Subject: New hand-held rotary cheese grater

Hello,

We sell kitchen tools to home cooks and want to add a rotary cheese grater for hard cheese, nuts and chocolate. It is used over a plate, with no table under it: one hand holds it and presses the food, and the other turns the drum. Left-handed cooks must be able to use it too. We expect to sell 100,000 a year at a middle price, so cost matters, but it must not feel flimsy.

It has to lie in a kitchen drawer within 200 x 150 x 100 mm, with the turning handle swung to wherever it takes least room, and weigh less than 200 g. It should take a piece of cheese 50 x 35 mm in plan, and the cook should see how much is left. No more than 2 mm should remain ungrated.

Cooks squeeze with 30 to 60 N, and a strong hand reaches 150 N. At 60 N the cutting edges must not touch any plastic. Turning it on hard cheese should take no more than 30 N at the hand. If a nut jams the drum, it must survive 3 N m on the drum together with the 150 N squeeze.

It is washed by hand in hot water with detergent after contact with fat and salt. The cook must be able to take the drum out without tools. Everything that touches food must meet the EU food-contact rules. Nothing else has to fit to it.

Please choose the materials, processes and suppliers yourselves.

Kind regards

# The design

**What the two hands do**

One hand must carry the grater and press the cheese, because the other is busy turning. So the pressing part and the handle have to close in one grip. There are three load cases: a 60 N squeeze in normal use, a 150 N squeeze from a strong hand, and that squeeze together with 3 N m on a jammed drum. I estimate that hard cheese needs about 1.15 N m at the drum, which a trial must confirm.

**Where the presser hinges**

A pin in front of the hopper would multiply the hand's force. But at 25 mm from the drum axis, a 20 mm piece of cheese would tip the press plate by asin(20/25) = 53 degrees. A pin 80 mm behind the axis tips it far less, but leaves only about 45 mm between hopper and pin, too little for a hand.

I put the pin at the tail, 146 mm behind the axis. The same 20 mm then tips the plate by 8 degrees, and the drawer length still holds. The price is force: a squeeze at the front of the grip, 50 mm behind the axis, gives the cheese 96/146 = 0.66 of its force, and one at 86 mm only 60/146 = 0.41.

The arm swings up out of the hopper, and on through the forked tail until it folds under the handle.

**Drum size and crank length**

The drum is 40 mm in diameter. At 60 mm, the torque for the same cutting force would rise by half, to about 37.5 N at this crank, which breaks the brief, and the grater would be about 20 mm taller.

The crank turns the drum directly. With a throw of 46 mm, 1.15 N m is 25 N at the knob; a 30 mm throw would need 38 N.

The drum is driven from one end only. A shaft right through would put spokes across the outlet, which is now open and 34.2 mm wide at its narrowest.

**Running on the housing itself**

Hand speed and light loads need no ball bearings. A 43.3 mm journal on the drum runs in one mouth of the barrel, and a ring of the same diameter on the crank runs in the other. Both mouths are 43.8 mm, so the drum goes in from either side for either hand. The outlet ring and the crank's disc face the barrel's ends with 0.6 mm of float.

The bore is drafted from both ends and narrows to 43.0 mm in the middle, where the teeth still clear it by 0.8 mm with the drum centred.

**A crank that comes off by hand**

A bayonet would have no preload and could rattle loose. A two-start right-hand thread tightens in the cutting direction and comes free in three quarters of a turn backward, while the other hand holds the ribbed outlet ring.

With the thread alone, a jam would wedge it. So 4 degrees after the shoulder seats, two ribs on the crank meet two dogs on the hub. If the dogs took all 3 N m, each would carry 3000/(2 x 15.15) = 99 N. At 1.75 mm from its root, on a section 3.7 x 4 mm, that gives 18 MPa.

The 8 mm lead matters as well. The ribs can turn back about 150 degrees before they reach the next dog. By then the crank has moved out 3.3 mm, more than the 2.5 mm by which ribs and dogs overlap.

**Cutting through thin steel**

The drum's skin is a tube of 0.3 mm stainless steel 304 with 193 raised teeth, each 2.5 mm wide and 0.63 to 0.67 mm high. They sweep 58.6 mm, about the hopper's full width at the drum. Moulded plastic teeth would blunt, and a thick machined drum would cost too much for a middle-priced tool.

The tube is pressed onto a plastic frame with 0.08 mm of interference, to leave no crevice under it; whether moulding tolerance or hot washing opens one must be tried. The hub's rim is heat-staked into 16 notches in the steel. A jam puts 3000/19.85/16 = 9.4 N on each, or 21 MPa on an edge of 0.3 x 1.5 mm.

**Keeping the plate off the teeth**

The press plate is concave, and the arm lands on the floor of a notch in the hopper's rear wall. Unloaded, the plate stands 1.2 mm off the teeth at its front edge, 1.4 mm over the crown and 3.0 mm at its rear lip. An even gap would be better for the last of the cheese. But a squeeze bends arm and handle and draws the lip forward, by an estimated 1.8 mm, so an even 1.2 mm gap would close there.

**A handle that resists twist**

The knob's force acts 67 mm to one side of the handle: 25 N gives 1.7 N m of twist, and a 65 N jam gives 4.4 N m. A plain open trough is soft in twist. A closed tube would be stiff, but could not take the arm between its walls. I keep the trough, with 3.5 mm walls and a 4 mm floor, and tie the walls together with three crossed pairs of 2 mm ribs just under the arm.

**Materials and processes**

Housing, arm, drum frame and crank are injection moulded in clear food-grade copolyester. It is tough and shows the cheese; polystyrene is clear but brittle. At 100,000 a year, moulds with slides pay for themselves.

- The housing's mould parts in the middle plane. Hopper and handle open upward, so one slide forms both.
- The drum frame's nut has ridges of only 170 degrees, which draw from straight cores.
- The thumb pad and the knob's skin are TPE, moulded onto the arm and onto an acetal core.
- The grating sheet is lanced and blanked in a progressive die, wrapped, welded, ground and passivated. The grinder bevels up to two lines of teeth at a pass, 22 passes a drum, which makes this a slow step.
- The hinge pin is a cold-headed stainless rivet.

Only the knob's 3.5 x 13 tapping screw and its M4 washer are bought.

**Order of assembly**

1. Mould the pad onto the arm and the skin onto the knob core.
2. Press the sheet onto the drum frame until its slots meet the keys, then stake the rim.
3. Fit the knob to the crank with washer and screw, and check that it spins.
4. Lay the arm between the cheeks, push in the pin and roll its end over.
5. Slide in the drum, screw on the crank, and turn it with the arm squeezed shut.

**Check against the brief**

- **Drawer: met.** 180 x 132 x 81 mm, within 200 x 150 x 100 mm, with the crank turned back along the handle.
- **Mass: met.** 170 g, under the 200 g allowed.
- **Cheese 50 x 35 mm: met.** The hopper is 58 x 43 mm at the drum.
- **Seeing the cheese: met.** Hopper and arm are clear.
- **No more than 2 mm left: missed.** It holds at the front and crown, but up to 3.0 mm stays at the rear lip. Before release, the plate's rear must come in to 2.0 mm off the teeth; with the present draw that would leave 2.0 - 1.8 = 0.2 mm, less than the drum's play, so the neck must first be stiffer.
- **Edges off the plastic at 60 N: to be tested.** The estimate is about 0.5 mm to the plate, and the drum's play can take 0.25 mm of that. A piece lying at one side also rolls the plate, by an amount still to be worked out.
- **30 N at the hand: to be tested.** 25 N is an estimate, and the trial must take in the journals' friction under a 60 N squeeze.
- **Jam with a 150 N squeeze: missed.** Dogs and notches have margin. The handle's neck is estimated at 39 to 45 MPa, against a yield near 45. That is no margin for a part in a squeezing hand: before release, the neck must be deepened until the estimate is at most 45/1.5 = 30 MPa, which takes some of the 30 g still free. The depth has to be worked out for the squeeze's bending and the knob's twist together, and with it the draw that remains at the plate's lip; moulded parts must then be tried in a jam. The model doesn't have either change yet: its neck is not deepened, and its plate's rear still stands 3.0 mm off the teeth.
- **Drum out without tools: to be tested.** The crank unscrews by hand and the drum then slides out, but the torque that frees it after a jam must be tried with wet hands.
- **Either hand: to be tested.** Both bores are equal, so the drum fits from either end. For a left-handed cook, though, the teeth push the cheese toward the rear wall, where the plate stands furthest off, so its rear must come in first.
- **Food contact and hot washing: to be tested** on moulded parts.
- **Middle price: not costed.** Quotes are needed before release; the grinding is the first place to look.
- **Not flimsy: to be tested** in the hand, once the neck is stiffer.
- **Suppliers: not chosen yet.** Those of the plastics must declare their grades fit for food contact in the EU.

Some weak spots stay open. Only 1.5 mm of the outlet journal bears, because the steel runs close to the ring. With 100 N shared between both ends, that is 50/(1.5 x 43.3) = 0.8 MPa, and its wear must be tried. Moulding tolerance can take the end float outside its range, so the frame's mould must be corrected to suit, and thread and ribs must be clocked to each other when the moulds are tried out. With the arm raised 8 degrees, about 6 mm opens at the hopper's front wall; if crumbs escape there, that wall must stand steeper. The ribbed handle and the 2.6 mm step inside the outlet hold crumbs and need a brush; if washing still leaves some, the step must be sloped and the ribs set wider apart.

design.py (build123d, millimetres) builds the pieces and their assembly, and ends with product, the parts list, where each made piece names the folder of its shop programs. Its other words: bodies: what moves as one, the first standing still; joins: how the copies of a body hold; joints: a tree, each at 0 in the pose drawn; holds_by: the pair that keeps a setting, or hand, or load; lifted: off the floor for this move; stops: copies that meet at the end of a range; order: each copy with the way it comes from, and how far; show: about six seconds of the product at work; set: formed after fitting; comes_out: pulls right out; yearly: how many are made in a year; spec: the ratings, loads, sizes and flows of such a product; lead: screwed in along its way.

FILE: design.py
"""Hand-cranked rotary cheese grater. x runs along the drum toward the outlet, y toward the tail of the handle."""
import math
from functools import cache

from build123d import *


WALL, DRAFT, EDGE = 2.4, 2, 0.8
FAR = 80  # beyond any piece

# Barrel
BARREL_X, BARREL_R, BARREL_DRAFT, BORE_R, BORE_DRAFT = 38.5, 24, 1, 21.9, 0.6  # at both ends, so that the drum goes in from either
END_GAP, JOURNAL_R, MOUTH = 0.3, 21.65, 0.3  # both mouths are chamfered

# Hopper: its plan at PLAN_Z, and how far its walls lean out
PLAN_Z, HOPPER_X, HOPPER_FRONT = 14, 31.5, -17.5
SIDE_LEAN, FRONT_LEAN, FRONT_BOW, REAR_BOW, HOPPER_CORNER, HOPPER_BLEND = 2.5, 6, 1.5, 0.5, 3.5, 2
REAR_OUTSIDE = (20, -2), (29, 8), (42.2, FAR)  # the foot turns in to the barrel
REAR_INSIDE = (16.3, 0), (26, 9.7), (28.5, 29), (41.6, FAR)  # it follows the arc of the press plate
RIM = (-25, 39.5), (7, 50.5), (40, 56)
NOTCH_Z, NOTCH_X, NOTCH_FLARE, NOTCH_CORNER = 30.5, 12, ((15, 44), (18.5, 57)), 4

# Handle and hinge
PIVOT_Y, PIVOT_Z = 146, 8.5
TAIL_R, TAIL_X, CHEEK_X, CHEEK_DRAFT = 8, 10, 6.3, 0.6
HANDLE_X, HANDLE_ROUND, WAIST_Y = 14.5, 10, 70
HANDLE_WALL, HANDLE_FLOOR, TROUGH_Y = 3.5, 4, 31.5
ROOT = (24, 5), (44, 11.5)  # the belly sweeps down to the barrel
BELLY = *ROOT, (64, 14.2), (84, 11.8), (105, 6.3), (124, 1), (137, -1.3), (PIVOT_Y, -0.6), (PIVOT_Y + 9, 2)
HANDLE_RIM = (45, NOTCH_Z), (80, 30.4), (105, 26.3), (125, 20.5), (PIVOT_Y, 14.5), (PIVOT_Y + 9, 11.5)
BRACES, BRACE_PITCH, BRACE_T, BRACE_GAP = 3, 24, 2, 1.5  # crossed ribs under the arm take the twist of the crank
EYE_D, PIN_PLAY, PIN_HEAD_D, PIN_HEAD_H, PIN_SUNK = 3.5, 0.1, 5, 0.8, 0.6
SHANK_D, HOLLOW_D, ROLL_D, ROLL_H = 2.6, 1.7, 4, 0.45  # a shoulder rivet, rolled over on the far cheek
FORK_Y, OPEN = 133, 282  # the arm swings through the forked tail and folds under the handle
PIN_D = EYE_D - PIN_PLAY

# Presser arm
ARM_X, ARM_ROUND, ROOF, ARM_WALL, ARM_PLAY = 10, 8, 3, 3.2, 0.5
CROWN = (-5, 22), (1, 34), (8, 42.5), (15, 45.3), (31, 43.2), (50, 42.8), (86, 37.2), (106, 31.5), (126, 23.5), (PIVOT_Y + 6, 11)
ARM_EDGE = (40, NOTCH_Z), (70, 27), (100, 18), (125, 10.5)  # inside the handle
HEEL_R, HEEL_SLOPE, KNEE_Y = 4, 28, 27.5
ARM_DRAW = 20  # the arm leaves its mould leaning back, so that a slide can core the nose
POCKET_X, WEB_FOOT = 6, (4.3, 25.3)
PLATE_GAP, PLATE_PLAY, PLATE_REAR, PLATE_SLOPE = 1.2, 0.8, 25.3, 60
PLATE_R, NEAREST = 23.2, 120  # the plate comes nearest to the teeth at this angle, and opens to the rear, which a squeeze draws forward
LIP_Z, LIP_EDGE = 7.5, (10.2, 11.4)  # the plate's rear lip fills the wedge between drum and wall
PAD_AT, PAD_SUNK, PAD_PROUD = (31, 43), 1.3, 0.3
PAD = (0, -18.5), (6, -11), (8.2, 2), (6.5, 12.5), (0, 17)
PEG_D, PEG_Y, PEG_Z = 3, (9, 14), 38  # keys of the pad

# Grating sheet: teeth stand on LINES lines round the drum, each on one of TRACKS tracks along it
SHEET_T, SHEET_R, SHEET_X, SEAM = 0.3, 20, (-32.6, 36.5), 0.1
TOOTH_W, TOOTH_L, TOOTH_RISE, TIP_R = 2.5, 1.5, 44, 20.65
LINES, TRACKS, TRACK = 48, 23, 2.55
FLATS, FLAT_R = LINES // 2, TIP_R - 0.05  # one ground flat bevels two lines of teeth
KEY_W, KEY_X, KEY_H, KEY_PLAY = 2, 32.5, 0.5, 0.1  # one on each stringer
NOTCHES, NOTCH_W, NOTCH_L = 16, 2.5, 1.5  # the hub's rim is staked into them and drives the sheet
MID_R = SHEET_R - SHEET_T / 2

# Drum frame
RING_R, RING_X, RING_ROUND = 25, 44, 4
OUTLET = (RING_X, 18.2), (42, 18.1), (42, 17.7), (40, 17.6), (40, 17.2), (34, 17.1)  # along, radius: the mouth narrows in two steps
RIBS, RIB_W, RIB_H, RIB_ROUND = 12, 3.4, 0.5, 2.5  # they stand highest on the ring's shoulder, and run out in its face
STRINGER_W, WINDOW_X = 5, (-29.6, 35.2)  # windows and sheet stop short of the ring, and leave a journal behind it
SEAT_R = SHEET_R - SHEET_T + 0.04  # pressed into the sheet, so that no crevice is left
HUB_X, HUB_L, BEAD_R, BEAD_L = -33.6, 10.5, 20.7, 2.8  # the staked rim covers the sheet's edge and leads the teeth into the barrel
THREAD_R, THREAD_DEPTH, THREAD_PLAY, LEAD, CREST, FLANK = 10, 1.7, 0.2, 8, 0.9, 30  # right-handed, two starts
NUT_X, NUT_ANGLE = HUB_X + 1.2, 170  # an unscrewing core would give the nut longer ridges; these draw from straight cores
STUB_ANGLE, STUB_L, RUN_IN = 270, HUB_L, 60  # the stub ends flush with the hub; each ridge rises over its first RUN_IN degrees
DOG_R, DOG_T, DOG_H, NIP = (13.3, 17), 4, 3, 4  # the seated thread tightens by NIP degrees; then two dogs meet, and keep a jam from wedging it

# Crank and knob
THROW, CRANK_T, DISC_R, CRANK_TIP_R, FLANK_R = 46, 4.2, 24.5, 8.5, 120
BOSS_R, BOSS_L, RECESS_D, RECESS_L = 6.4, 11.5, 10.6, 4
SPIGOT_D, KNOB_PLAY, COLLAR_R, COLLAR_L = 7, 0.3, 5.5, 1.2
OLIVE = (0, 6.3, 0.97), (4, 8.4, 0.87), (9, 10, 0.82), (15, 10.7, 0.8), (21, 10.3, 0.8), (27, 8.5, 0.8), (32, 5.9, 0.82), (35, 3.2, 0.88), (36, 1.2, 0.95)  # along, radius of the three ridges, share of it at the faces
FINS, FIN_T, STEM_R = ((5, 5.5), (10, 6.4), (15, 6.7), (20, 6.5), (25, 5.4), (30, 3.5)), 2.2, 1.5  # along, radius
SCREW_D, SCREW_L, PILOT_D, WASHER_T = 3.5, 13, 2.8, 0.8  # pan-head tapping screw 3.5 x 13 on a washer ISO 7089 M4

FACE_X = BARREL_X + END_GAP  # ring and crank face the barrel here
SPIGOT_L = BOSS_L - RECESS_L + KNOB_PLAY

AXIS_Z, TILT, CRANK_ANGLE, DRUM_ANGLE = RING_R + RIB_H, 10.3, 20.5, 4


def tan(degrees):
    return math.tan(math.radians(degrees))


def polar(r, degrees, about=(0, 0)):
    return about[0] + r * math.cos(math.radians(degrees)), about[1] + r * math.sin(math.radians(degrees))


def turned(*outline):
    """A body of revolution about x, from (x, radius) corners."""
    with BuildPart() as body:
        with BuildSketch(Plane.XZ):
            Polygon(*outline, align=None)
        revolve(axis=Axis.X)
    return body.part


def across(sketch, half=FAR):
    """A side view (y, z), carried to both sides."""
    with BuildPart() as body:
        extrude(Plane.YZ * sketch, half, both=True)
    return body.part


def waisted(front, tail, tail_y, y):
    """Half the width of handle or arm, which narrow toward the hinge."""
    share = min(max(y - WAIST_Y, 0) / (tail_y - WAIST_Y), 1)
    return front - (front - tail) * math.sin(share * math.pi / 2) ** 2


@cache
def trough(spine, widths, rounding, way, wall=0, floor=0, stations=20):
    """A drafted U section lofted along a spine (y, z), round side up (way 1) or down (-1). wall, floor: the room inside it."""
    line = Edge.make_spline([Vector(*p) for p in spine])
    with BuildPart() as body:
        for k in range(stations + 1):
            at = line @ (k / stations) - (line % (k / stations)).rotate(Axis.Z, 90 * way) * floor
            half = waisted(*widths, at.X) - wall
            high = way * (rounding * waisted(*widths, at.X) / widths[0] - floor)
            z, foot = at.Y - high, half + FAR * tan(DRAFT)
            side = [(half, z), (half - 0.87 * abs(high) * tan(DRAFT), z + 0.87 * high), (0.45 * half, z + 1.165 * high)]
            with BuildSketch(Plane.XZ.offset(-at.X)):
                with BuildLine():
                    Bezier(*side, *[(-x, h) for x, h in side[::-1]])
                    Polyline((-half, z), (-foot, z - way * FAR), (foot, z - way * FAR), (half, z))
                make_face()
        loft()
    return body.part


def bowed_plan(half, front, rear, corner):
    """Plan of hopper or press plate: straight sides, bowed ends."""
    with BuildSketch() as plan:
        with BuildLine():
            ThreePointArc((-half, front), (0, front - FRONT_BOW), (half, front))
            Line((half, front), (half, rear))
            ThreePointArc((half, rear), (0, rear + REAR_BOW), (-half, rear))
            Line((-half, rear), (-half, front))
        make_face()
        fillet(plan.vertices(), corner)
    return plan.sketch


def hopper(rear_wall, wall=0):
    """rear_wall: its (y, z) from the foot upward."""
    with BuildPart() as body:
        for rear, z in rear_wall:
            side, front = ((z - PLAN_Z) * tan(lean) - wall for lean in (SIDE_LEAN, FRONT_LEAN))
            with BuildSketch(Plane.XY.offset(z)):
                add(bowed_plan(HOPPER_X + side, HOPPER_FRONT - front, rear, HOPPER_CORNER - wall))
        loft(ruled=True)
    return body.part


def above_rim():
    with BuildSketch() as side:
        with BuildLine():
            ThreePointArc(*RIM)
            Polyline(RIM[-1], (FAR, 2 * FAR), (-FAR, 2 * FAR), RIM[0])
        make_face()
    return across(side.sketch)


def notch(grow=0):
    """The way of the arm through the rear wall; its floor is the arm's stop."""
    edge = [(x + grow, z) for x, z in ((NOTCH_X, NOTCH_Z - grow), *NOTCH_FLARE)]
    with BuildPart() as body:
        with BuildSketch(Plane.XZ.offset(-PLATE_REAR)):
            with BuildLine():
                ThreePointArc(*edge)
                Polyline(edge[-1], (edge[-1][0], FAR), (0, FAR), (0, edge[0][1]), edge[0])
            make_face()
            mirror(about=Plane.YZ)
        extrude(amount=PLATE_REAR - RIM[-1][0])
    return body.part


def bore():
    return turned((-FAR, 0), *[(x, BORE_R + (abs(x) - BARREL_X) * tan(BORE_DRAFT)) for x in (-FAR, 0, FAR)], (FAR, 0))


def handle_body(share=0):
    """share: how far in through its wall."""
    return trough(BELLY, (HANDLE_X, TAIL_X, PIVOT_Y), HANDLE_ROUND, -1, share * HANDLE_WALL, share * HANDLE_FLOOR)


def handle_room(share=1):
    """The inside of the handle, and the fork between its cheeks. The end of the floor stops the opened arm."""
    with BuildSketch() as side:
        Polygon((FORK_Y + 0.1, -5), (PIVOT_Y + 14, -5), (PIVOT_Y + 17, FAR), (FORK_Y - 1.5, FAR), align=None)
    with BuildPart() as fork:
        with BuildSketch(Plane.XZ.offset(-PIVOT_Y)):
            Polygon(*[(way * (CHEEK_X + (z - PIVOT_Z) * tan(CHEEK_DRAFT)), z) for way, z in ((-1, -FAR), (1, -FAR), (1, FAR), (-1, FAR))], align=None)
        extrude(amount=FAR, both=True)
        add(across(side.sketch), mode=Mode.INTERSECT)
    with BuildSketch() as span:
        front, rear = TROUGH_Y - (1 - share), FORK_Y + 3 - share
        Polygon((front + 0.4, -5), (rear - 1, -5), (rear + 1, FAR), (front - 0.6, FAR), align=None)
    with BuildPart() as room:
        add(handle_body(share))
        add(across(span.sketch), mode=Mode.INTERSECT)
        add(fork.part)
    return room.part


def braces():
    """Ribs that cross from wall to wall, and end just under the arm."""
    span = HANDLE_X - HANDLE_WALL
    slant = math.degrees(math.atan(BRACE_PITCH / 2 / span))
    with BuildSketch() as side:
        with BuildLine():
            top = Spline(*[(y, z - BRACE_GAP) for y, z in ((PLATE_REAR, NOTCH_Z), *ARM_EDGE)])
            Polyline(top @ 1, ((top @ 1).X, 0), (PLATE_REAR, 0), top @ 0)
        make_face()
    with BuildPart() as rib:
        with BuildSketch(Plane.YZ):
            Trapezoid(BRACE_T + 0.4, NOTCH_Z, 90 - BORE_DRAFT, align=(Align.CENTER, Align.MIN))
        extrude(amount=BRACE_PITCH, both=True)
    with BuildPart() as ribs:
        add([Pos(0, TROUGH_Y + (k + 0.5) * BRACE_PITCH, 0) * Rot(0, 0, way * slant) * rib.part for k in range(BRACES) for way in (1, -1)])
        add(across(side.sketch, span + 2), mode=Mode.INTERSECT)
    return ribs.part


@cache
def make_housing():
    with BuildSketch() as below_rim:
        with BuildLine():
            Spline(*HANDLE_RIM, tangents=((1, 0), (1, -0.4)))
            Polyline(HANDLE_RIM[-1], (HANDLE_RIM[-1][0], -FAR), (0, -FAR), (0, NOTCH_Z), HANDLE_RIM[0])
        make_face()
    with BuildPart() as past_tail:
        with BuildSketch(Plane.XZ):
            with BuildLine():
                crown = ThreePointArc((-HANDLE_X, TAIL_R - 2.5), (0, TAIL_R), (HANDLE_X, TAIL_R - 2.5))
                Polyline(crown @ 0, (-HANDLE_X, 3 * TAIL_R), (HANDLE_X, 3 * TAIL_R), crown @ 1)
            make_face()
        revolve(axis=-Axis.X, revolution_arc=180)
    with BuildPart() as handle:
        add(handle_body())
        add(across(below_rim.sketch), mode=Mode.INTERSECT)
        add(Pos(0, PIVOT_Y, PIVOT_Z) * past_tail.part, mode=Mode.SUBTRACT)
        fillet([e for e in handle.edges() if e.length > FAR and e.center().Z > NOTCH_Z - 7], EDGE)
    with BuildPart() as housing:
        with BuildSketch(Plane.XZ):
            with BuildLine():
                Bezier((-BARREL_X, BARREL_R), *[(0, BARREL_R + BARREL_X * tan(BARREL_DRAFT))] * 5, (BARREL_X, BARREL_R))
                Polyline((BARREL_X, BARREL_R), (BARREL_X, 0), (-BARREL_X, 0), (-BARREL_X, BARREL_R))
            make_face()
        revolve(axis=Axis.X)
        add(hopper(REAR_OUTSIDE))
        fillet(housing.edges(Select.NEW), HOPPER_BLEND)
        add(handle.part)
        fillet(housing.edges(Select.NEW), HOPPER_BLEND)
        add([above_rim(), hopper(REAR_INSIDE, WALL), bore(), notch()], mode=Mode.SUBTRACT)
        ears = [e for e in housing.edges() if e.length < 2 * WALL and e.center().Z > NOTCH_FLARE[0][1] and e.center().Y > PLATE_REAR and abs(e.center().X) < HOPPER_X - 5]
        fillet(ears, NOTCH_CORNER)
        walls = housing.faces().filter_by(lambda f: f.bounding_box().min.Z < NOTCH_Z - 1)
        fillet([e for f in walls for e in f.edges() if e.bounding_box().min.Z > NOTCH_Z - 1 and e.center().Z > NOTCH_Z + 3], EDGE)
        add(handle_room() - braces(), mode=Mode.SUBTRACT)
        ends = housing.edges().filter_by(GeomType.CIRCLE).filter_by(lambda e: abs(e.center().X) > BARREL_X - 0.1).group_by(SortBy.RADIUS)
        fillet(ends[-1], EDGE / 2)
        chamfer(ends[0], MOUTH)
        for way, d in ((1, PIN_D), (-1, SHANK_D)):
            with Locations(Plane((way * TAIL_X, PIVOT_Y, PIVOT_Z), z_dir=(way, 0, 0))):
                CounterBoreHole(d / 2, PIN_HEAD_D / 2 + 0.2, PIN_SUNK, TAIL_X)
    return housing.part


def arm_body(wall=0, floor=0):
    return trough(CROWN, (ARM_X, CHEEK_X - ARM_PLAY, FORK_Y + 6), ARM_ROUND, 1, wall, floor, 32)


PLATE_AT = polar(TIP_R + PLATE_GAP - PLATE_R, NEAREST)  # the centre of the plate's arc


def plate_line():
    """The plate's face: from the front, over the drum, and off at a tangent to the lip."""
    front, crown, leave = (polar(PLATE_R, angle, PLATE_AT) for angle in (150, 90, 90 - PLATE_SLOPE))
    return front, crown, leave, (leave[0] + (leave[1] - LIP_Z) / tan(PLATE_SLOPE), LIP_Z)


def drawn_from(y, z):
    """A plane square to the way in which the arm leaves its mould."""
    return Plane((0, y, z), x_dir=(1, 0, 0), z_dir=(0, *polar(1, 90 - ARM_DRAW)))


def behind_web(grow=0):
    """Where the arm is hollow: from the sloping web in its nose to the solid heel."""
    foot, heel = (WEB_FOOT[0] - grow, WEB_FOOT[1]), PIVOT_Y - HEEL_R + grow
    floor = polar(7, -ARM_DRAW - 5, foot)
    with BuildSketch() as side:
        Polygon(foot, floor, (floor[0], 0), (heel, 0), (heel - 3, FAR), polar(FAR - 20, 90 - ARM_DRAW, foot), align=None)
    return side.sketch


def arm_side():
    """The side view that bounds the arm: press plate, lower edge, heel."""
    pivot, under = (PIVOT_Y, PIVOT_Z), plate_line()
    chin, back, knee = polar(HEEL_R, -110, pivot), polar(HEEL_R, 90 - HEEL_SLOPE, pivot), (KNEE_Y, NOTCH_Z)
    with BuildSketch() as side:
        with BuildLine():
            ThreePointArc(*under[:3])
            lip = Polyline(*under[2:], *[(PLATE_REAR, z) for z in LIP_EDGE])
            FilletPolyline(lip @ 1, knee, ARM_EDGE[0], radius=1.5)
            Spline(*ARM_EDGE, chin, tangents=((1, 0), polar(1, -20)))
            ThreePointArc(chin, polar(HEEL_R, 0, pivot), back)
            Polyline(back, polar(1.5 * FAR, 180 - HEEL_SLOPE, back), (under[0][0], FAR), under[0])
        make_face()
    return side.sketch


def drop():
    """The outline of the thumb pad, carried down through the arm's roof."""
    with BuildPart() as body:
        with BuildSketch(drawn_from(*PAD_AT)):
            with BuildLine():
                Spline(*PAD, tangents=((1, 1), (-1, 0)))
                mirror(about=Plane.YZ)
            make_face()
        extrude(amount=12, both=True)
    return body.part


def pegs():
    with BuildPart() as body:
        with Locations(*[drawn_from(*PAD_AT) * Pos(0, y, 0) for y in PEG_Y]):
            Cylinder(PEG_D / 2, 16)
        split(bisect_by=Plane.XY.offset(PEG_Z))
    return body.part


@cache
def plain_arm():
    """The arm before the pad's recess is sunk."""
    with BuildSketch() as plate_side:
        with Locations(PLATE_AT):
            Circle(PLATE_R + WALL)
        edge = PLATE_REAR, LIP_EDGE[1]
        Polygon((0, 0), (FAR, 0), polar(10, -ARM_DRAW - 5, edge), polar(-10, -ARM_DRAW - 5, edge), align=None)
    with BuildPart() as plate:
        inset = WALL + PLATE_PLAY
        extrude(bowed_plan(HOPPER_X - inset, HOPPER_FRONT + inset, PLATE_REAR + 0.5, 2), NOTCH_Z)
        add(across(plate_side.sketch), mode=Mode.INTERSECT)
    with BuildPart() as pocket:
        with BuildSketch(drawn_from(*WEB_FOOT).offset(-10)):
            with Locations((0, -WALL - 0.6)):
                RectangleRounded(2 * POCKET_X, 20, 3, align=(Align.CENTER, Align.MAX))
        extrude(amount=40, taper=-DRAFT / 2)
    with BuildPart() as room:
        add(arm_body(ARM_WALL, ROOF))
        add(across(behind_web()), mode=Mode.INTERSECT)
    with BuildPart() as arm:
        add(arm_body())
        add([pocket.part, room.part], mode=Mode.SUBTRACT)
        add(plate.part)
        add(across(arm_side()), mode=Mode.INTERSECT)
        with Locations(Plane.YZ * Pos(PIVOT_Y, PIVOT_Z)):
            Hole(EYE_D / 2)
    return arm.part


@cache
def make_presser_arm():
    with BuildPart() as recess:
        add(drop())
        add(Pos(0, 0, -PAD_SUNK) * arm_body(), mode=Mode.SUBTRACT)
    with BuildPart() as arm:
        add(plain_arm())
        add([recess.part, pegs()], mode=Mode.SUBTRACT)
    return arm.part


@cache
def make_thumb_pad():
    with BuildPart() as pad:
        add(drop())
        add(Pos(0, 0, -PAD_SUNK) * arm_body(), mode=Mode.SUBTRACT)
        add(pegs())
        add(Pos(0, 0, PAD_PROUD) * arm_body(), mode=Mode.INTERSECT)
    return pad.part


def pin_outline(rolled=True):
    """(radius, z) from the hollow end to the head, which bears on z = 0. The shoulder keeps the cheeks off the arm."""
    r, shank, hollow, head = PIN_D / 2, SHANK_D / 2, HOLLOW_D / 2, PIN_HEAD_D / 2
    shoulder, seat = PIN_SUNK - TAIL_X - CHEEK_X, 2 * (PIN_SUNK - TAIL_X)
    tip = seat - ROLL_H * (1 if rolled else (ROLL_D ** 2 - HOLLOW_D ** 2) / (SHANK_D ** 2 - HOLLOW_D ** 2))
    end = ((ROLL_D / 2, tip), (ROLL_D / 2, seat), (shank, seat)) if rolled else ((shank, tip),)
    return (0, seat + 0.5), (hollow, seat + 0.5), (hollow, tip), *end, (shank, shoulder), (r, shoulder), (r, 0), (head, 0), (head, PIN_HEAD_H - 0.4), (head - 0.6, PIN_HEAD_H), (0, PIN_HEAD_H)


def make_hinge_pin(rolled=True):
    with BuildPart() as pin:
        with BuildSketch(Plane.XZ):
            Polygon(*pin_outline(rolled), align=None)
        revolve(axis=Axis.Z)
    return pin.part


def teeth():
    """(x, line) of each tooth. They form slanted rows, and leave a plain band over each stringer."""
    lines = [line for line in range(LINES) if 1 < line % (LINES // 2) < LINES // 2 - 1]
    return [((k - (TRACKS - 1) / 2) * TRACK, line) for line in lines for k in range(TRACKS) if (k + 2 * line) % 5 == 0]


@cache
def plain_sheet():
    """The tube without its teeth: keyed at the outlet, notched at the hub."""
    with BuildPart() as sheet:
        with BuildSketch(Plane.YZ.offset(SHEET_X[0])):
            Circle(SHEET_R)
            Circle(SHEET_R - SHEET_T, mode=Mode.SUBTRACT)
            Rectangle(FAR, SEAM, align=(Align.MIN, Align.CENTER), mode=Mode.SUBTRACT)  # laser-welded butt seam
        extrude(amount=SHEET_X[1] - SHEET_X[0])
        with BuildSketch(Plane.XZ):
            with Locations((SHEET_X[1], 0)):
                SlotCenterToCenter(2 * (SHEET_X[1] - KEY_X), KEY_W)
        extrude(amount=FAR, both=True, mode=Mode.SUBTRACT)
        with Locations(*[Rot(360 * (k + 0.5) / NOTCHES, 0, 0) * Pos(SHEET_X[0], MID_R, 0) for k in range(NOTCHES)]):
            Box(2 * NOTCH_L, 1, NOTCH_W, mode=Mode.SUBTRACT)
    return sheet.part


def flat_angle(line):
    """Where the flat lies that bevels this line of teeth: midway between it and its neighbour."""
    return 360 * (line // 2) / FLATS + 180 / LINES

@cache
def tooth(line):
    """A lanced tab. Its bevel runs out on the underside, in a sharp edge."""
    root = Rot(0, 0, 360 * line / LINES) * Pos(math.sqrt(MID_R ** 2 - (TOOTH_L / 2) ** 2), -TOOTH_L / 2)
    with BuildPart() as tab:
        with BuildSketch(Plane.YZ):
            with Locations(root * Rot(0, 0, -TOOTH_RISE)):
                Rectangle(SHEET_T, TOOTH_L, align=(Align.CENTER, Align.MIN))
            Rectangle(2 * FLAT_R, FAR, rotation=flat_angle(line), mode=Mode.INTERSECT)
        extrude(amount=TOOTH_W / 2, both=True)
    return tab.part

@cache
def make_grating_sheet():
    with BuildPart() as opening:
        with Locations((0, MID_R, 0.05)):
            Box(TOOTH_W, 1, TOOTH_L - 0.1)
    tabs = [Pos(x, 0, 0) * tooth(line) for x, line in teeth()]
    with BuildPart() as sheet:
        add(plain_sheet())
        add([Pos(x, 0, 0) * Rot(360 * line / LINES, 0, 0) * opening.part for x, line in teeth()], mode=Mode.SUBTRACT)
        add(tabs)
    return sheet.part


def coil(section, x, start, end):
    """section(angle), as (radius, along), lofted right-handed about the x axis. At angle 0 it lies toward +y at x."""
    steps = round((end - start) / 10)
    with BuildPart() as body:
        for angle in (start + (end - start) * k / steps for k in range(steps + 1)):
            with BuildSketch(Plane.XY.rotated((angle, 0, 0))):
                Polygon(*[(x + LEAD * angle / 360 + along, r) for r, along in section(angle)], align=None)
        loft()
    return body.part


def ridge(root_r, height, run):
    """The section of a thread, run degrees from its beginning."""
    height *= 0.1 + 0.9 * math.sin(min(run / RUN_IN, 1) * math.pi / 2)
    foot = CREST / 2 + abs(height) * tan(FLANK)
    return (root_r, -foot), (root_r + height, -CREST / 2), (root_r + height, CREST / 2), (root_r, foot)


def dogs(root_x, tip_x, radii, thickness):
    """Two lugs that stand along x. Their driving faces lie in z = 0 at the hub's face."""
    face = [(x, (HUB_X - x) * tan(BORE_DRAFT)) for x in (root_x, tip_x)]
    with BuildPart() as dog:
        with BuildSketch(Plane.XZ.offset(-radii[1])):
            Polygon(*face, (tip_x, 0.9 * thickness), (root_x, thickness), align=None)
        extrude(amount=radii[1] - radii[0], dir=(0, -1, 0))
    return [dog.part, Rot(180, 0, 0) * dog.part]


def drum_bore(end):
    """(x, radius) of the frame's inside, from the mouth to x = end."""
    x, r = OUTLET[-1]
    return *OUTLET, (end, r - (x - end) * tan(BORE_DRAFT))


@cache
def plain_frame():
    """The drum's frame without the rim of its hub."""
    nut_r, floor, hub_end = THREAD_R + THREAD_PLAY, HUB_X + WALL, HUB_X + HUB_L
    with BuildPart() as rib:
        with BuildSketch() as side:
            with Locations((FACE_X, RING_R + RIB_H)):
                Rectangle(RING_X - FACE_X - 0.1, RING_ROUND + RIB_H, align=(Align.MIN, Align.MAX))
            fillet(side.vertices().group_by(Axis.X)[-1].sort_by(Axis.Y)[-1], RIB_ROUND)
        extrude(amount=RIB_W / 2, both=True)
        fillet(rib.edges().filter_by(GeomType.CIRCLE), RIB_W / 2 - 0.1)
    with BuildPart() as nut:
        flare = nut_r + HUB_L * tan(BORE_DRAFT)  # the bore is drafted to both sides of the ridge
        add(coil(lambda a: ((flare, -HUB_L), (nut_r, 0), (flare, HUB_L), (nut_r + 1, HUB_L), (nut_r + 1, -HUB_L)), NUT_X, -1, NUT_ANGLE + 1))
        add(turned((HUB_X, 0), (HUB_X, SEAT_R), (hub_end, SEAT_R), (hub_end, 0)), mode=Mode.INTERSECT)
        add(coil(lambda a: ridge(nut_r + 0.1, -THREAD_DEPTH - 0.1, a), NUT_X, 0, NUT_ANGLE))
    with BuildPart() as key:
        with BuildSketch(Plane.XZ.offset(SEAT_R - WALL / 2)):
            with Locations(((KEY_X + SHEET_X[1]) / 2 + KEY_PLAY, 0)):
                SlotCenterToCenter(SHEET_X[1] - KEY_X, KEY_W - 2 * KEY_PLAY)
        extrude(amount=WALL / 2 + KEY_H)
    with BuildPart() as frame:
        with BuildSketch() as section:
            Polygon((HUB_X, nut_r + 2), (HUB_X, SEAT_R), (SHEET_X[1], SEAT_R), (SHEET_X[1], JOURNAL_R - 0.2), (SHEET_X[1] + 0.2, JOURNAL_R), (FACE_X, JOURNAL_R),
                    (FACE_X, RING_R), (RING_X, RING_R), *drum_bore(floor), (floor, nut_r + 2), align=None)
            fillet(section.vertices().group_by(Axis.X)[-1].sort_by(Axis.Y)[-1], RING_ROUND)
            fillet(section.vertices().group_by(Axis.X)[-1].sort_by(Axis.Y)[0], EDGE / 2)
        revolve(axis=Axis.X)
        with BuildSketch(Plane.XZ):  # two windows leave two stringers
            flare = SEAT_R * tan(DRAFT / 2)
            Polygon((WINDOW_X[0] + flare, STRINGER_W / 2), (WINDOW_X[1] - flare, STRINGER_W / 2), (WINDOW_X[1], SEAT_R + 1), (WINDOW_X[0], SEAT_R + 1), align=None)
            mirror(about=Plane.XZ)
        extrude(amount=FAR, both=True, mode=Mode.SUBTRACT)
        add(turned((HUB_X, nut_r + 0.2), (HUB_X, nut_r + WALL), (floor, nut_r + WALL + 0.7), (floor + 0.6, nut_r + WALL + 0.1), (hub_end, nut_r + WALL), (hub_end, nut_r + 0.3)))
        add([Rot(a, 0, 0) * feature for a in (0, 180) for feature in (key.part, nut.part)])
        add([Rot(360 * k / RIBS, 0, 0) * rib.part for k in range(RIBS)])
        add(dogs(HUB_X, HUB_X - DOG_H, DOG_R, DOG_T))
    return frame.part


@cache
def staked_rim():
    """The hub's rim, hot-rolled over the edge of the sheet and into its notches."""
    end = HUB_X + BEAD_L
    with BuildPart() as rim:
        add(turned((HUB_X, SEAT_R), (end - 1.3, BEAD_R), (end - 0.4, BEAD_R), (end, BEAD_R - 0.4), (end, SEAT_R)))
        add(plain_sheet(), mode=Mode.SUBTRACT)
    return rim.part


@cache
def make_drum_frame():
    with BuildPart() as frame:
        add([plain_frame(), staked_rim()])
    return frame.part


@cache
def make_crank():
    """The arm points to -y."""
    outer, core_r = -FACE_X - CRANK_T, THREAD_R - THREAD_DEPTH
    big, small = DISC_R + FLANK_R, CRANK_TIP_R + FLANK_R
    along = (big ** 2 - small ** 2 + THROW ** 2) / (2 * THROW)
    centre, tip = Vector(-along, math.sqrt(big ** 2 - along ** 2)), Vector(-THROW, 0)
    on_disc, on_tip = centre.normalized() * DISC_R, tip + (centre - tip).normalized() * CRANK_TIP_R
    seat_r, journal_end, stub_end = THREAD_R + THREAD_PLAY + WALL, HUB_X - 0.4, HUB_X + STUB_L
    seated = Rot(DRUM_ANGLE - CRANK_ANGLE, 0, 0)
    with BuildPart() as thread:
        mesh = CREST + (THREAD_DEPTH - THREAD_PLAY) * tan(FLANK) + 0.01  # the flanks bear as the shoulder seats
        add(seated * coil(lambda a: ridge(core_r - 0.1, THREAD_DEPTH + 0.1, STUB_ANGLE - a), NUT_X + mesh, 0, STUB_ANGLE))
        Box(2 * FAR, 2 * core_r + 0.1, FAR, mode=Mode.INTERSECT)  # flats where the mould's slides meet
    with BuildPart() as crank:
        with BuildSketch(Plane.YZ.offset(outer)):
            with BuildLine():
                flank = RadiusArc(on_tip, on_disc, -FLANK_R)
                mirror(flank, Plane.XZ)
                ThreePointArc(on_disc, (DISC_R, 0), (on_disc.X, -on_disc.Y))
                ThreePointArc(on_tip, (-THROW - CRANK_TIP_R, 0), (on_tip.X, -on_tip.Y))
            make_face()
        extrude(amount=CRANK_T, dir=(1, 0, 0))
        fillet(crank.edges().group_by(Axis.X)[0], 1.8)
        fillet(crank.edges().group_by(Axis.X)[-1], EDGE)
        # bearing ring, shoulder and threaded stub
        add(turned((-FACE_X, JOURNAL_R), (journal_end - 0.4, JOURNAL_R - 0.06), (journal_end, JOURNAL_R - 0.4), (journal_end, JOURNAL_R - 2), (-FACE_X, JOURNAL_R - 2.2)))
        add(turned((-FACE_X, 0), (-FACE_X, seat_r + 0.2), (HUB_X, seat_r), (HUB_X, core_r), (stub_end - 0.4, core_r), (stub_end, core_r - 0.4), (stub_end, 0)))
        fillet([e for e in crank.edges().filter_by(GeomType.CIRCLE).filter_by_position(Axis.X, -FACE_X - 0.01, -FACE_X + 0.01) if e.is_closed and e.radius < JOURNAL_R - 1], EDGE)
        add([Rot(a, 0, 0) * thread.part for a in (0, 180)])
        add([seated * Rot(-NIP, 0, 0) * dog for dog in dogs(-FACE_X, journal_end - 0.1, (seat_r - 0.5, JOURNAL_R - 1.2), -WALL)])
        add(turned((outer, 0), (outer, seat_r - WALL + 0.2), (HUB_X - WALL, seat_r - WALL), (HUB_X - WALL, core_r - 2.1), (stub_end - WALL, core_r - 2.3), (stub_end - WALL, 0)), mode=Mode.SUBTRACT)
        boss_end = -FACE_X - BOSS_L
        add(Pos(0, -THROW, 0) * turned((outer + 2, 0), (outer + 2, CRANK_TIP_R - 0.3), (outer - 1.2, CRANK_TIP_R - 0.7), (outer - 3.2, BOSS_R + 0.2), (boss_end + 0.5, BOSS_R), (boss_end, BOSS_R - 0.5), (boss_end, 0)))
        hole = (SPIGOT_D + KNOB_PLAY) / 2
        add(Pos(0, -THROW, 0) * turned((boss_end, 0), (boss_end, hole + SPIGOT_L * tan(BORE_DRAFT)), (-FACE_X - RECESS_L, hole), (-FACE_X - RECESS_L, RECESS_D / 2 - 0.15), (-FACE_X, RECESS_D / 2), (-FACE_X, 0)), mode=Mode.SUBTRACT)
    return crank.part


def finned_stem():
    """What lies inside the knob's skin, from x = 0. The fins keep the soft skin thin; four ribs carry the hand's force and key the skin."""
    outline = [(0, 0), (0, SPIGOT_D / 2)]
    for k, (along, r) in enumerate(FINS):
        before, after = (SPIGOT_D / 2 if n < 2 else STEM_R for n in (k, k + 1))
        outline += [(FIN_T / 2 + 0.2 - along, before), (FIN_T / 2 - 0.2 - along, r), (0.2 - FIN_T / 2 - along, r), (-FIN_T / 2 - 0.2 - along, after)]
    with BuildPart() as stem:
        with BuildSketch(Plane.YZ):
            with PolarLocations(0, 4):
                Polygon((0, -FIN_T / 2), (BOSS_R, 0.3 - FIN_T / 2), (BOSS_R, FIN_T / 2 - 0.3), (0, FIN_T / 2), align=None)
        extrude(amount=-FINS[-1][0])
        add(turned((-FINS[0][0], 0), *[(-along, r - 0.8) for along, r in FINS], (-FINS[-1][0], 0)), mode=Mode.INTERSECT)
        add(turned(*outline, (outline[-1][0], 0)))
    return stem.part


@cache
def make_knob_core():
    end, spigot, floor = COLLAR_L + SPIGOT_L, SPIGOT_D / 2, -FINS[1][0] + FIN_T / 2
    with BuildPart() as core:
        add(finned_stem())
        add(turned((0, 0), (end, 0), (end, spigot), (COLLAR_L, spigot), (COLLAR_L, COLLAR_R), (0, COLLAR_R)))
        add(turned((floor, 0), (floor, PILOT_D / 2 - 0.1), (end, PILOT_D / 2 + 0.07), (end, 0)), mode=Mode.SUBTRACT)
    return core.part


def olive():
    """The knob's outside: three arched faces that meet in ridges."""
    with BuildPart() as body:
        for along, r, share in OLIVE:
            with BuildSketch(Plane.YZ.offset(-along)):
                with BuildLine():
                    for a in (60, 180, 300):
                        ThreePointArc(polar(r, a), polar(r * share, a + 60), polar(r, a + 120))
                make_face()
        loft()
    return body.part


@cache
def make_knob_skin():
    with BuildPart() as skin:
        add(olive())
        add(finned_stem(), mode=Mode.SUBTRACT)
    return skin.part


def make_knob_screw():
    with BuildPart() as screw:
        with BuildSketch(Plane.XZ):
            Polygon((0, -SCREW_L), (0.35, -SCREW_L), (SCREW_D / 2, 2.8 - SCREW_L), (SCREW_D / 2, 0), (3.3, 0), (3.3, 1.7), (2.25, 2.9), (0, 2.9), align=None)
        revolve(axis=Axis.Z)
        with BuildSketch(Plane.XY.offset(2.9)):
            Rectangle(3.6, 0.8)
            Rectangle(0.8, 3.6)
        extrude(amount=-1.6, mode=Mode.SUBTRACT)
    return screw.part


def make_knob_washer():
    with BuildPart() as washer:
        with BuildSketch():
            Circle(4.5)
            Circle(2.15, mode=Mode.SUBTRACT)
        extrude(amount=WASHER_T)
    return washer.part


AXLE = Pos(0, 0, AXIS_Z)
FRAME, DRUM, CRANK = AXLE * Rot(-TILT, 0, 0), AXLE * Rot(DRUM_ANGLE, 0, 0), AXLE * Rot(CRANK_ANGLE, 0, 0)
HINGE = FRAME * Pos(0, PIVOT_Y, PIVOT_Z)
KNOB = CRANK * Pos(-FACE_X - BOSS_L - KNOB_PLAY / 2 - COLLAR_L, -THROW, 0) * Rot(-CRANK_ANGLE, 0, 0)
SPIGOT_END = KNOB * Pos(COLLAR_L + SPIGOT_L, 0, 0) * Rot(0, 90, 0)

if __name__ == "__main__":
    assembly = Compound(children=[
        FRAME * make_housing(),  # Housing-1
        FRAME * make_presser_arm(),  # Presser arm-1
        FRAME * make_thumb_pad(),  # Thumb pad-1
        HINGE * Pos(TAIL_X - PIN_SUNK, 0, 0) * Rot(0, 90, 0) * make_hinge_pin(),  # Hinge pin-1
        DRUM * make_drum_frame(),  # Drum frame-1
        DRUM * make_grating_sheet(),  # Grating sheet-1
        CRANK * make_crank(),  # Crank-1
        KNOB * make_knob_core(),  # Knob core-1
        KNOB * make_knob_skin(),  # Knob skin-1
        SPIGOT_END * make_knob_washer(),  # Knob washer-1
        SPIGOT_END * Pos(0, 0, WASHER_T) * make_knob_screw(),  # Knob screw-1
    ])

CLEAR = {"material": "copolyester", "finish": "clear"}
RED = {"material": "TPE", "finish": "#c01c28 plastic"}
STEEL = {"material": "stainless steel 304", "finish": "stainless steel"}
X, BACK = [1, 0, 0], [-1, 0, 0]
KNOB_FORCE, FULL_GRIP, JAM_TORQUE = 25, 150, 3  # newtons on hard cheese, newtons, newton metres

product = {
    "name": "Rotary cheese grater",
    "yearly": 100000,
    "pieces": {
        "Housing": {"folder": "housing", **CLEAR},
        "Presser arm": {"folder": "presser_arm", **CLEAR},
        "Thumb pad": {"folder": "thumb_pad", **RED},
        "Hinge pin": {"folder": "hinge_pin", **STEEL, "set": True},
        "Drum frame": {"folder": "drum_frame", **CLEAR, "set": True},
        "Grating sheet": {"folder": "grating_sheet", **STEEL},  # quarter-hard strip, so that the teeth bear a jam
        "Crank": {"folder": "crank", **CLEAR},
        "Knob core": {"folder": "knob_core", "material": "acetal (POM)", "finish": "black plastic"},
        "Knob skin": {"folder": "knob_skin", **RED},
        "Knob washer": {"bought": "ISO7089 M4", **STEEL},
        "Knob screw": {"bought": "TAPPING 3.5x13", **STEEL},
    },
    "bodies": {
        "frame": ["Housing-1", "Hinge pin-1"],
        "arm": ["Presser arm-1", "Thumb pad-1"],
        "drum": ["Drum frame-1", "Grating sheet-1"],
        "crank": ["Crank-1"],
        "knob": ["Knob core-1", "Knob skin-1", "Knob washer-1", "Knob screw-1"],
    },
    "joins": [
        ["Hinge pin-1", "Housing-1", "stake"],
        ["Thumb pad-1", "Presser arm-1", "overmould"],
        ["Drum frame-1", "Grating sheet-1", "press"],
        ["Drum frame-1", "Grating sheet-1", "stake"],
        ["Knob skin-1", "Knob core-1", "overmould"],
    ],
    "joints": [
        {"name": "lift", "type": "hinge", "on": "frame", "moves": "arm", "at": HINGE.position, "axis": BACK, "range": [0, OPEN], "holds_by": "hand", "lifted": True},
        {"name": "grate", "type": "hinge", "on": "frame", "moves": "drum", "at": AXLE.position, "axis": X, "holds_by": "hand", "lifted": True},
        {"name": "unscrew", "type": "screw", "on": "drum", "moves": "crank", "at": AXLE.position, "axis": X, "pitch": LEAD, "range": [-720, 0], "comes_out": True, "lifted": True},
        {"name": "knob", "type": "hinge", "on": "crank", "moves": "knob", "at": KNOB.position, "axis": X, "lifted": True},
    ],
    "stops": [
        {"joint": "lift", "at": 0, "between": ["Presser arm-1", "Housing-1"]},
        {"joint": "lift", "at": OPEN, "between": ["Presser arm-1", "Housing-1"]},
        {"joint": "unscrew", "at": 0, "between": ["Crank-1", "Drum frame-1"]},
    ],
    "order": [
        {"put": ["Housing-1"]},
        {"group": "presser", "steps": [{"put": ["Presser arm-1"]}, {"put": ["Thumb pad-1"], "from": [0, 0, 1], "travel": 10}]},  # moulded on
        {"put": ["@presser"], "from": [0, tan(TILT), 1], "travel": 70},
        {"put": ["Hinge pin-1"], "from": X, "travel": 25},
        {"group": "drum", "steps": [{"put": ["Grating sheet-1"]}, {"put": ["Drum frame-1"], "from": X, "travel": 75}]},
        {"put": ["@drum"], "from": X, "travel": 80},
        {"group": "knob", "steps": [{"put": ["Knob core-1"]}, {"put": ["Knob skin-1"], "from": BACK, "travel": 40}]},  # moulded on
        {"group": "crank", "steps": [
            {"put": ["Crank-1"]},
            {"put": ["@knob"], "from": BACK, "travel": 15},
            {"put": ["Knob washer-1"], "from": X, "travel": 10},
            {"put": ["Knob screw-1"], "from": X, "travel": 20}]},
        {"put": ["@crank"], "from": BACK, "travel": 24, "lead": LEAD, "at": AXLE.position},
    ],
    "show": [
        {"move": {"lift": 65}, "seconds": 1.2},
        {"move": {"lift": 8}, "seconds": 1},
        {"move": {"grate": 1080, "knob": -1080, "lift": 0}, "seconds": 4, "steady": True},
    ],
    "spec": {
        "grams": 170,
        "work": [{"drive": "grate", "by": "hand", "out": "grate", "travel": 360, "newtons": KNOB_FORCE * THROW}],
        "loads": [
            {"on": "Presser arm-1", "newtons": FULL_GRIP, "way": [0, -tan(TILT), -1], "at": (FRAME * Pos(0, *CROWN[6])).position},
            {"on": "Knob skin-1", "newtons": round(1000 * JAM_TORQUE / THROW), "way": [0, 0, -1], "at": (KNOB * Pos(-OLIVE[3][0], 0, 0)).position},
            {"joint": "unscrew", "newton_metres": JAM_TORQUE},
        ],
    },
}
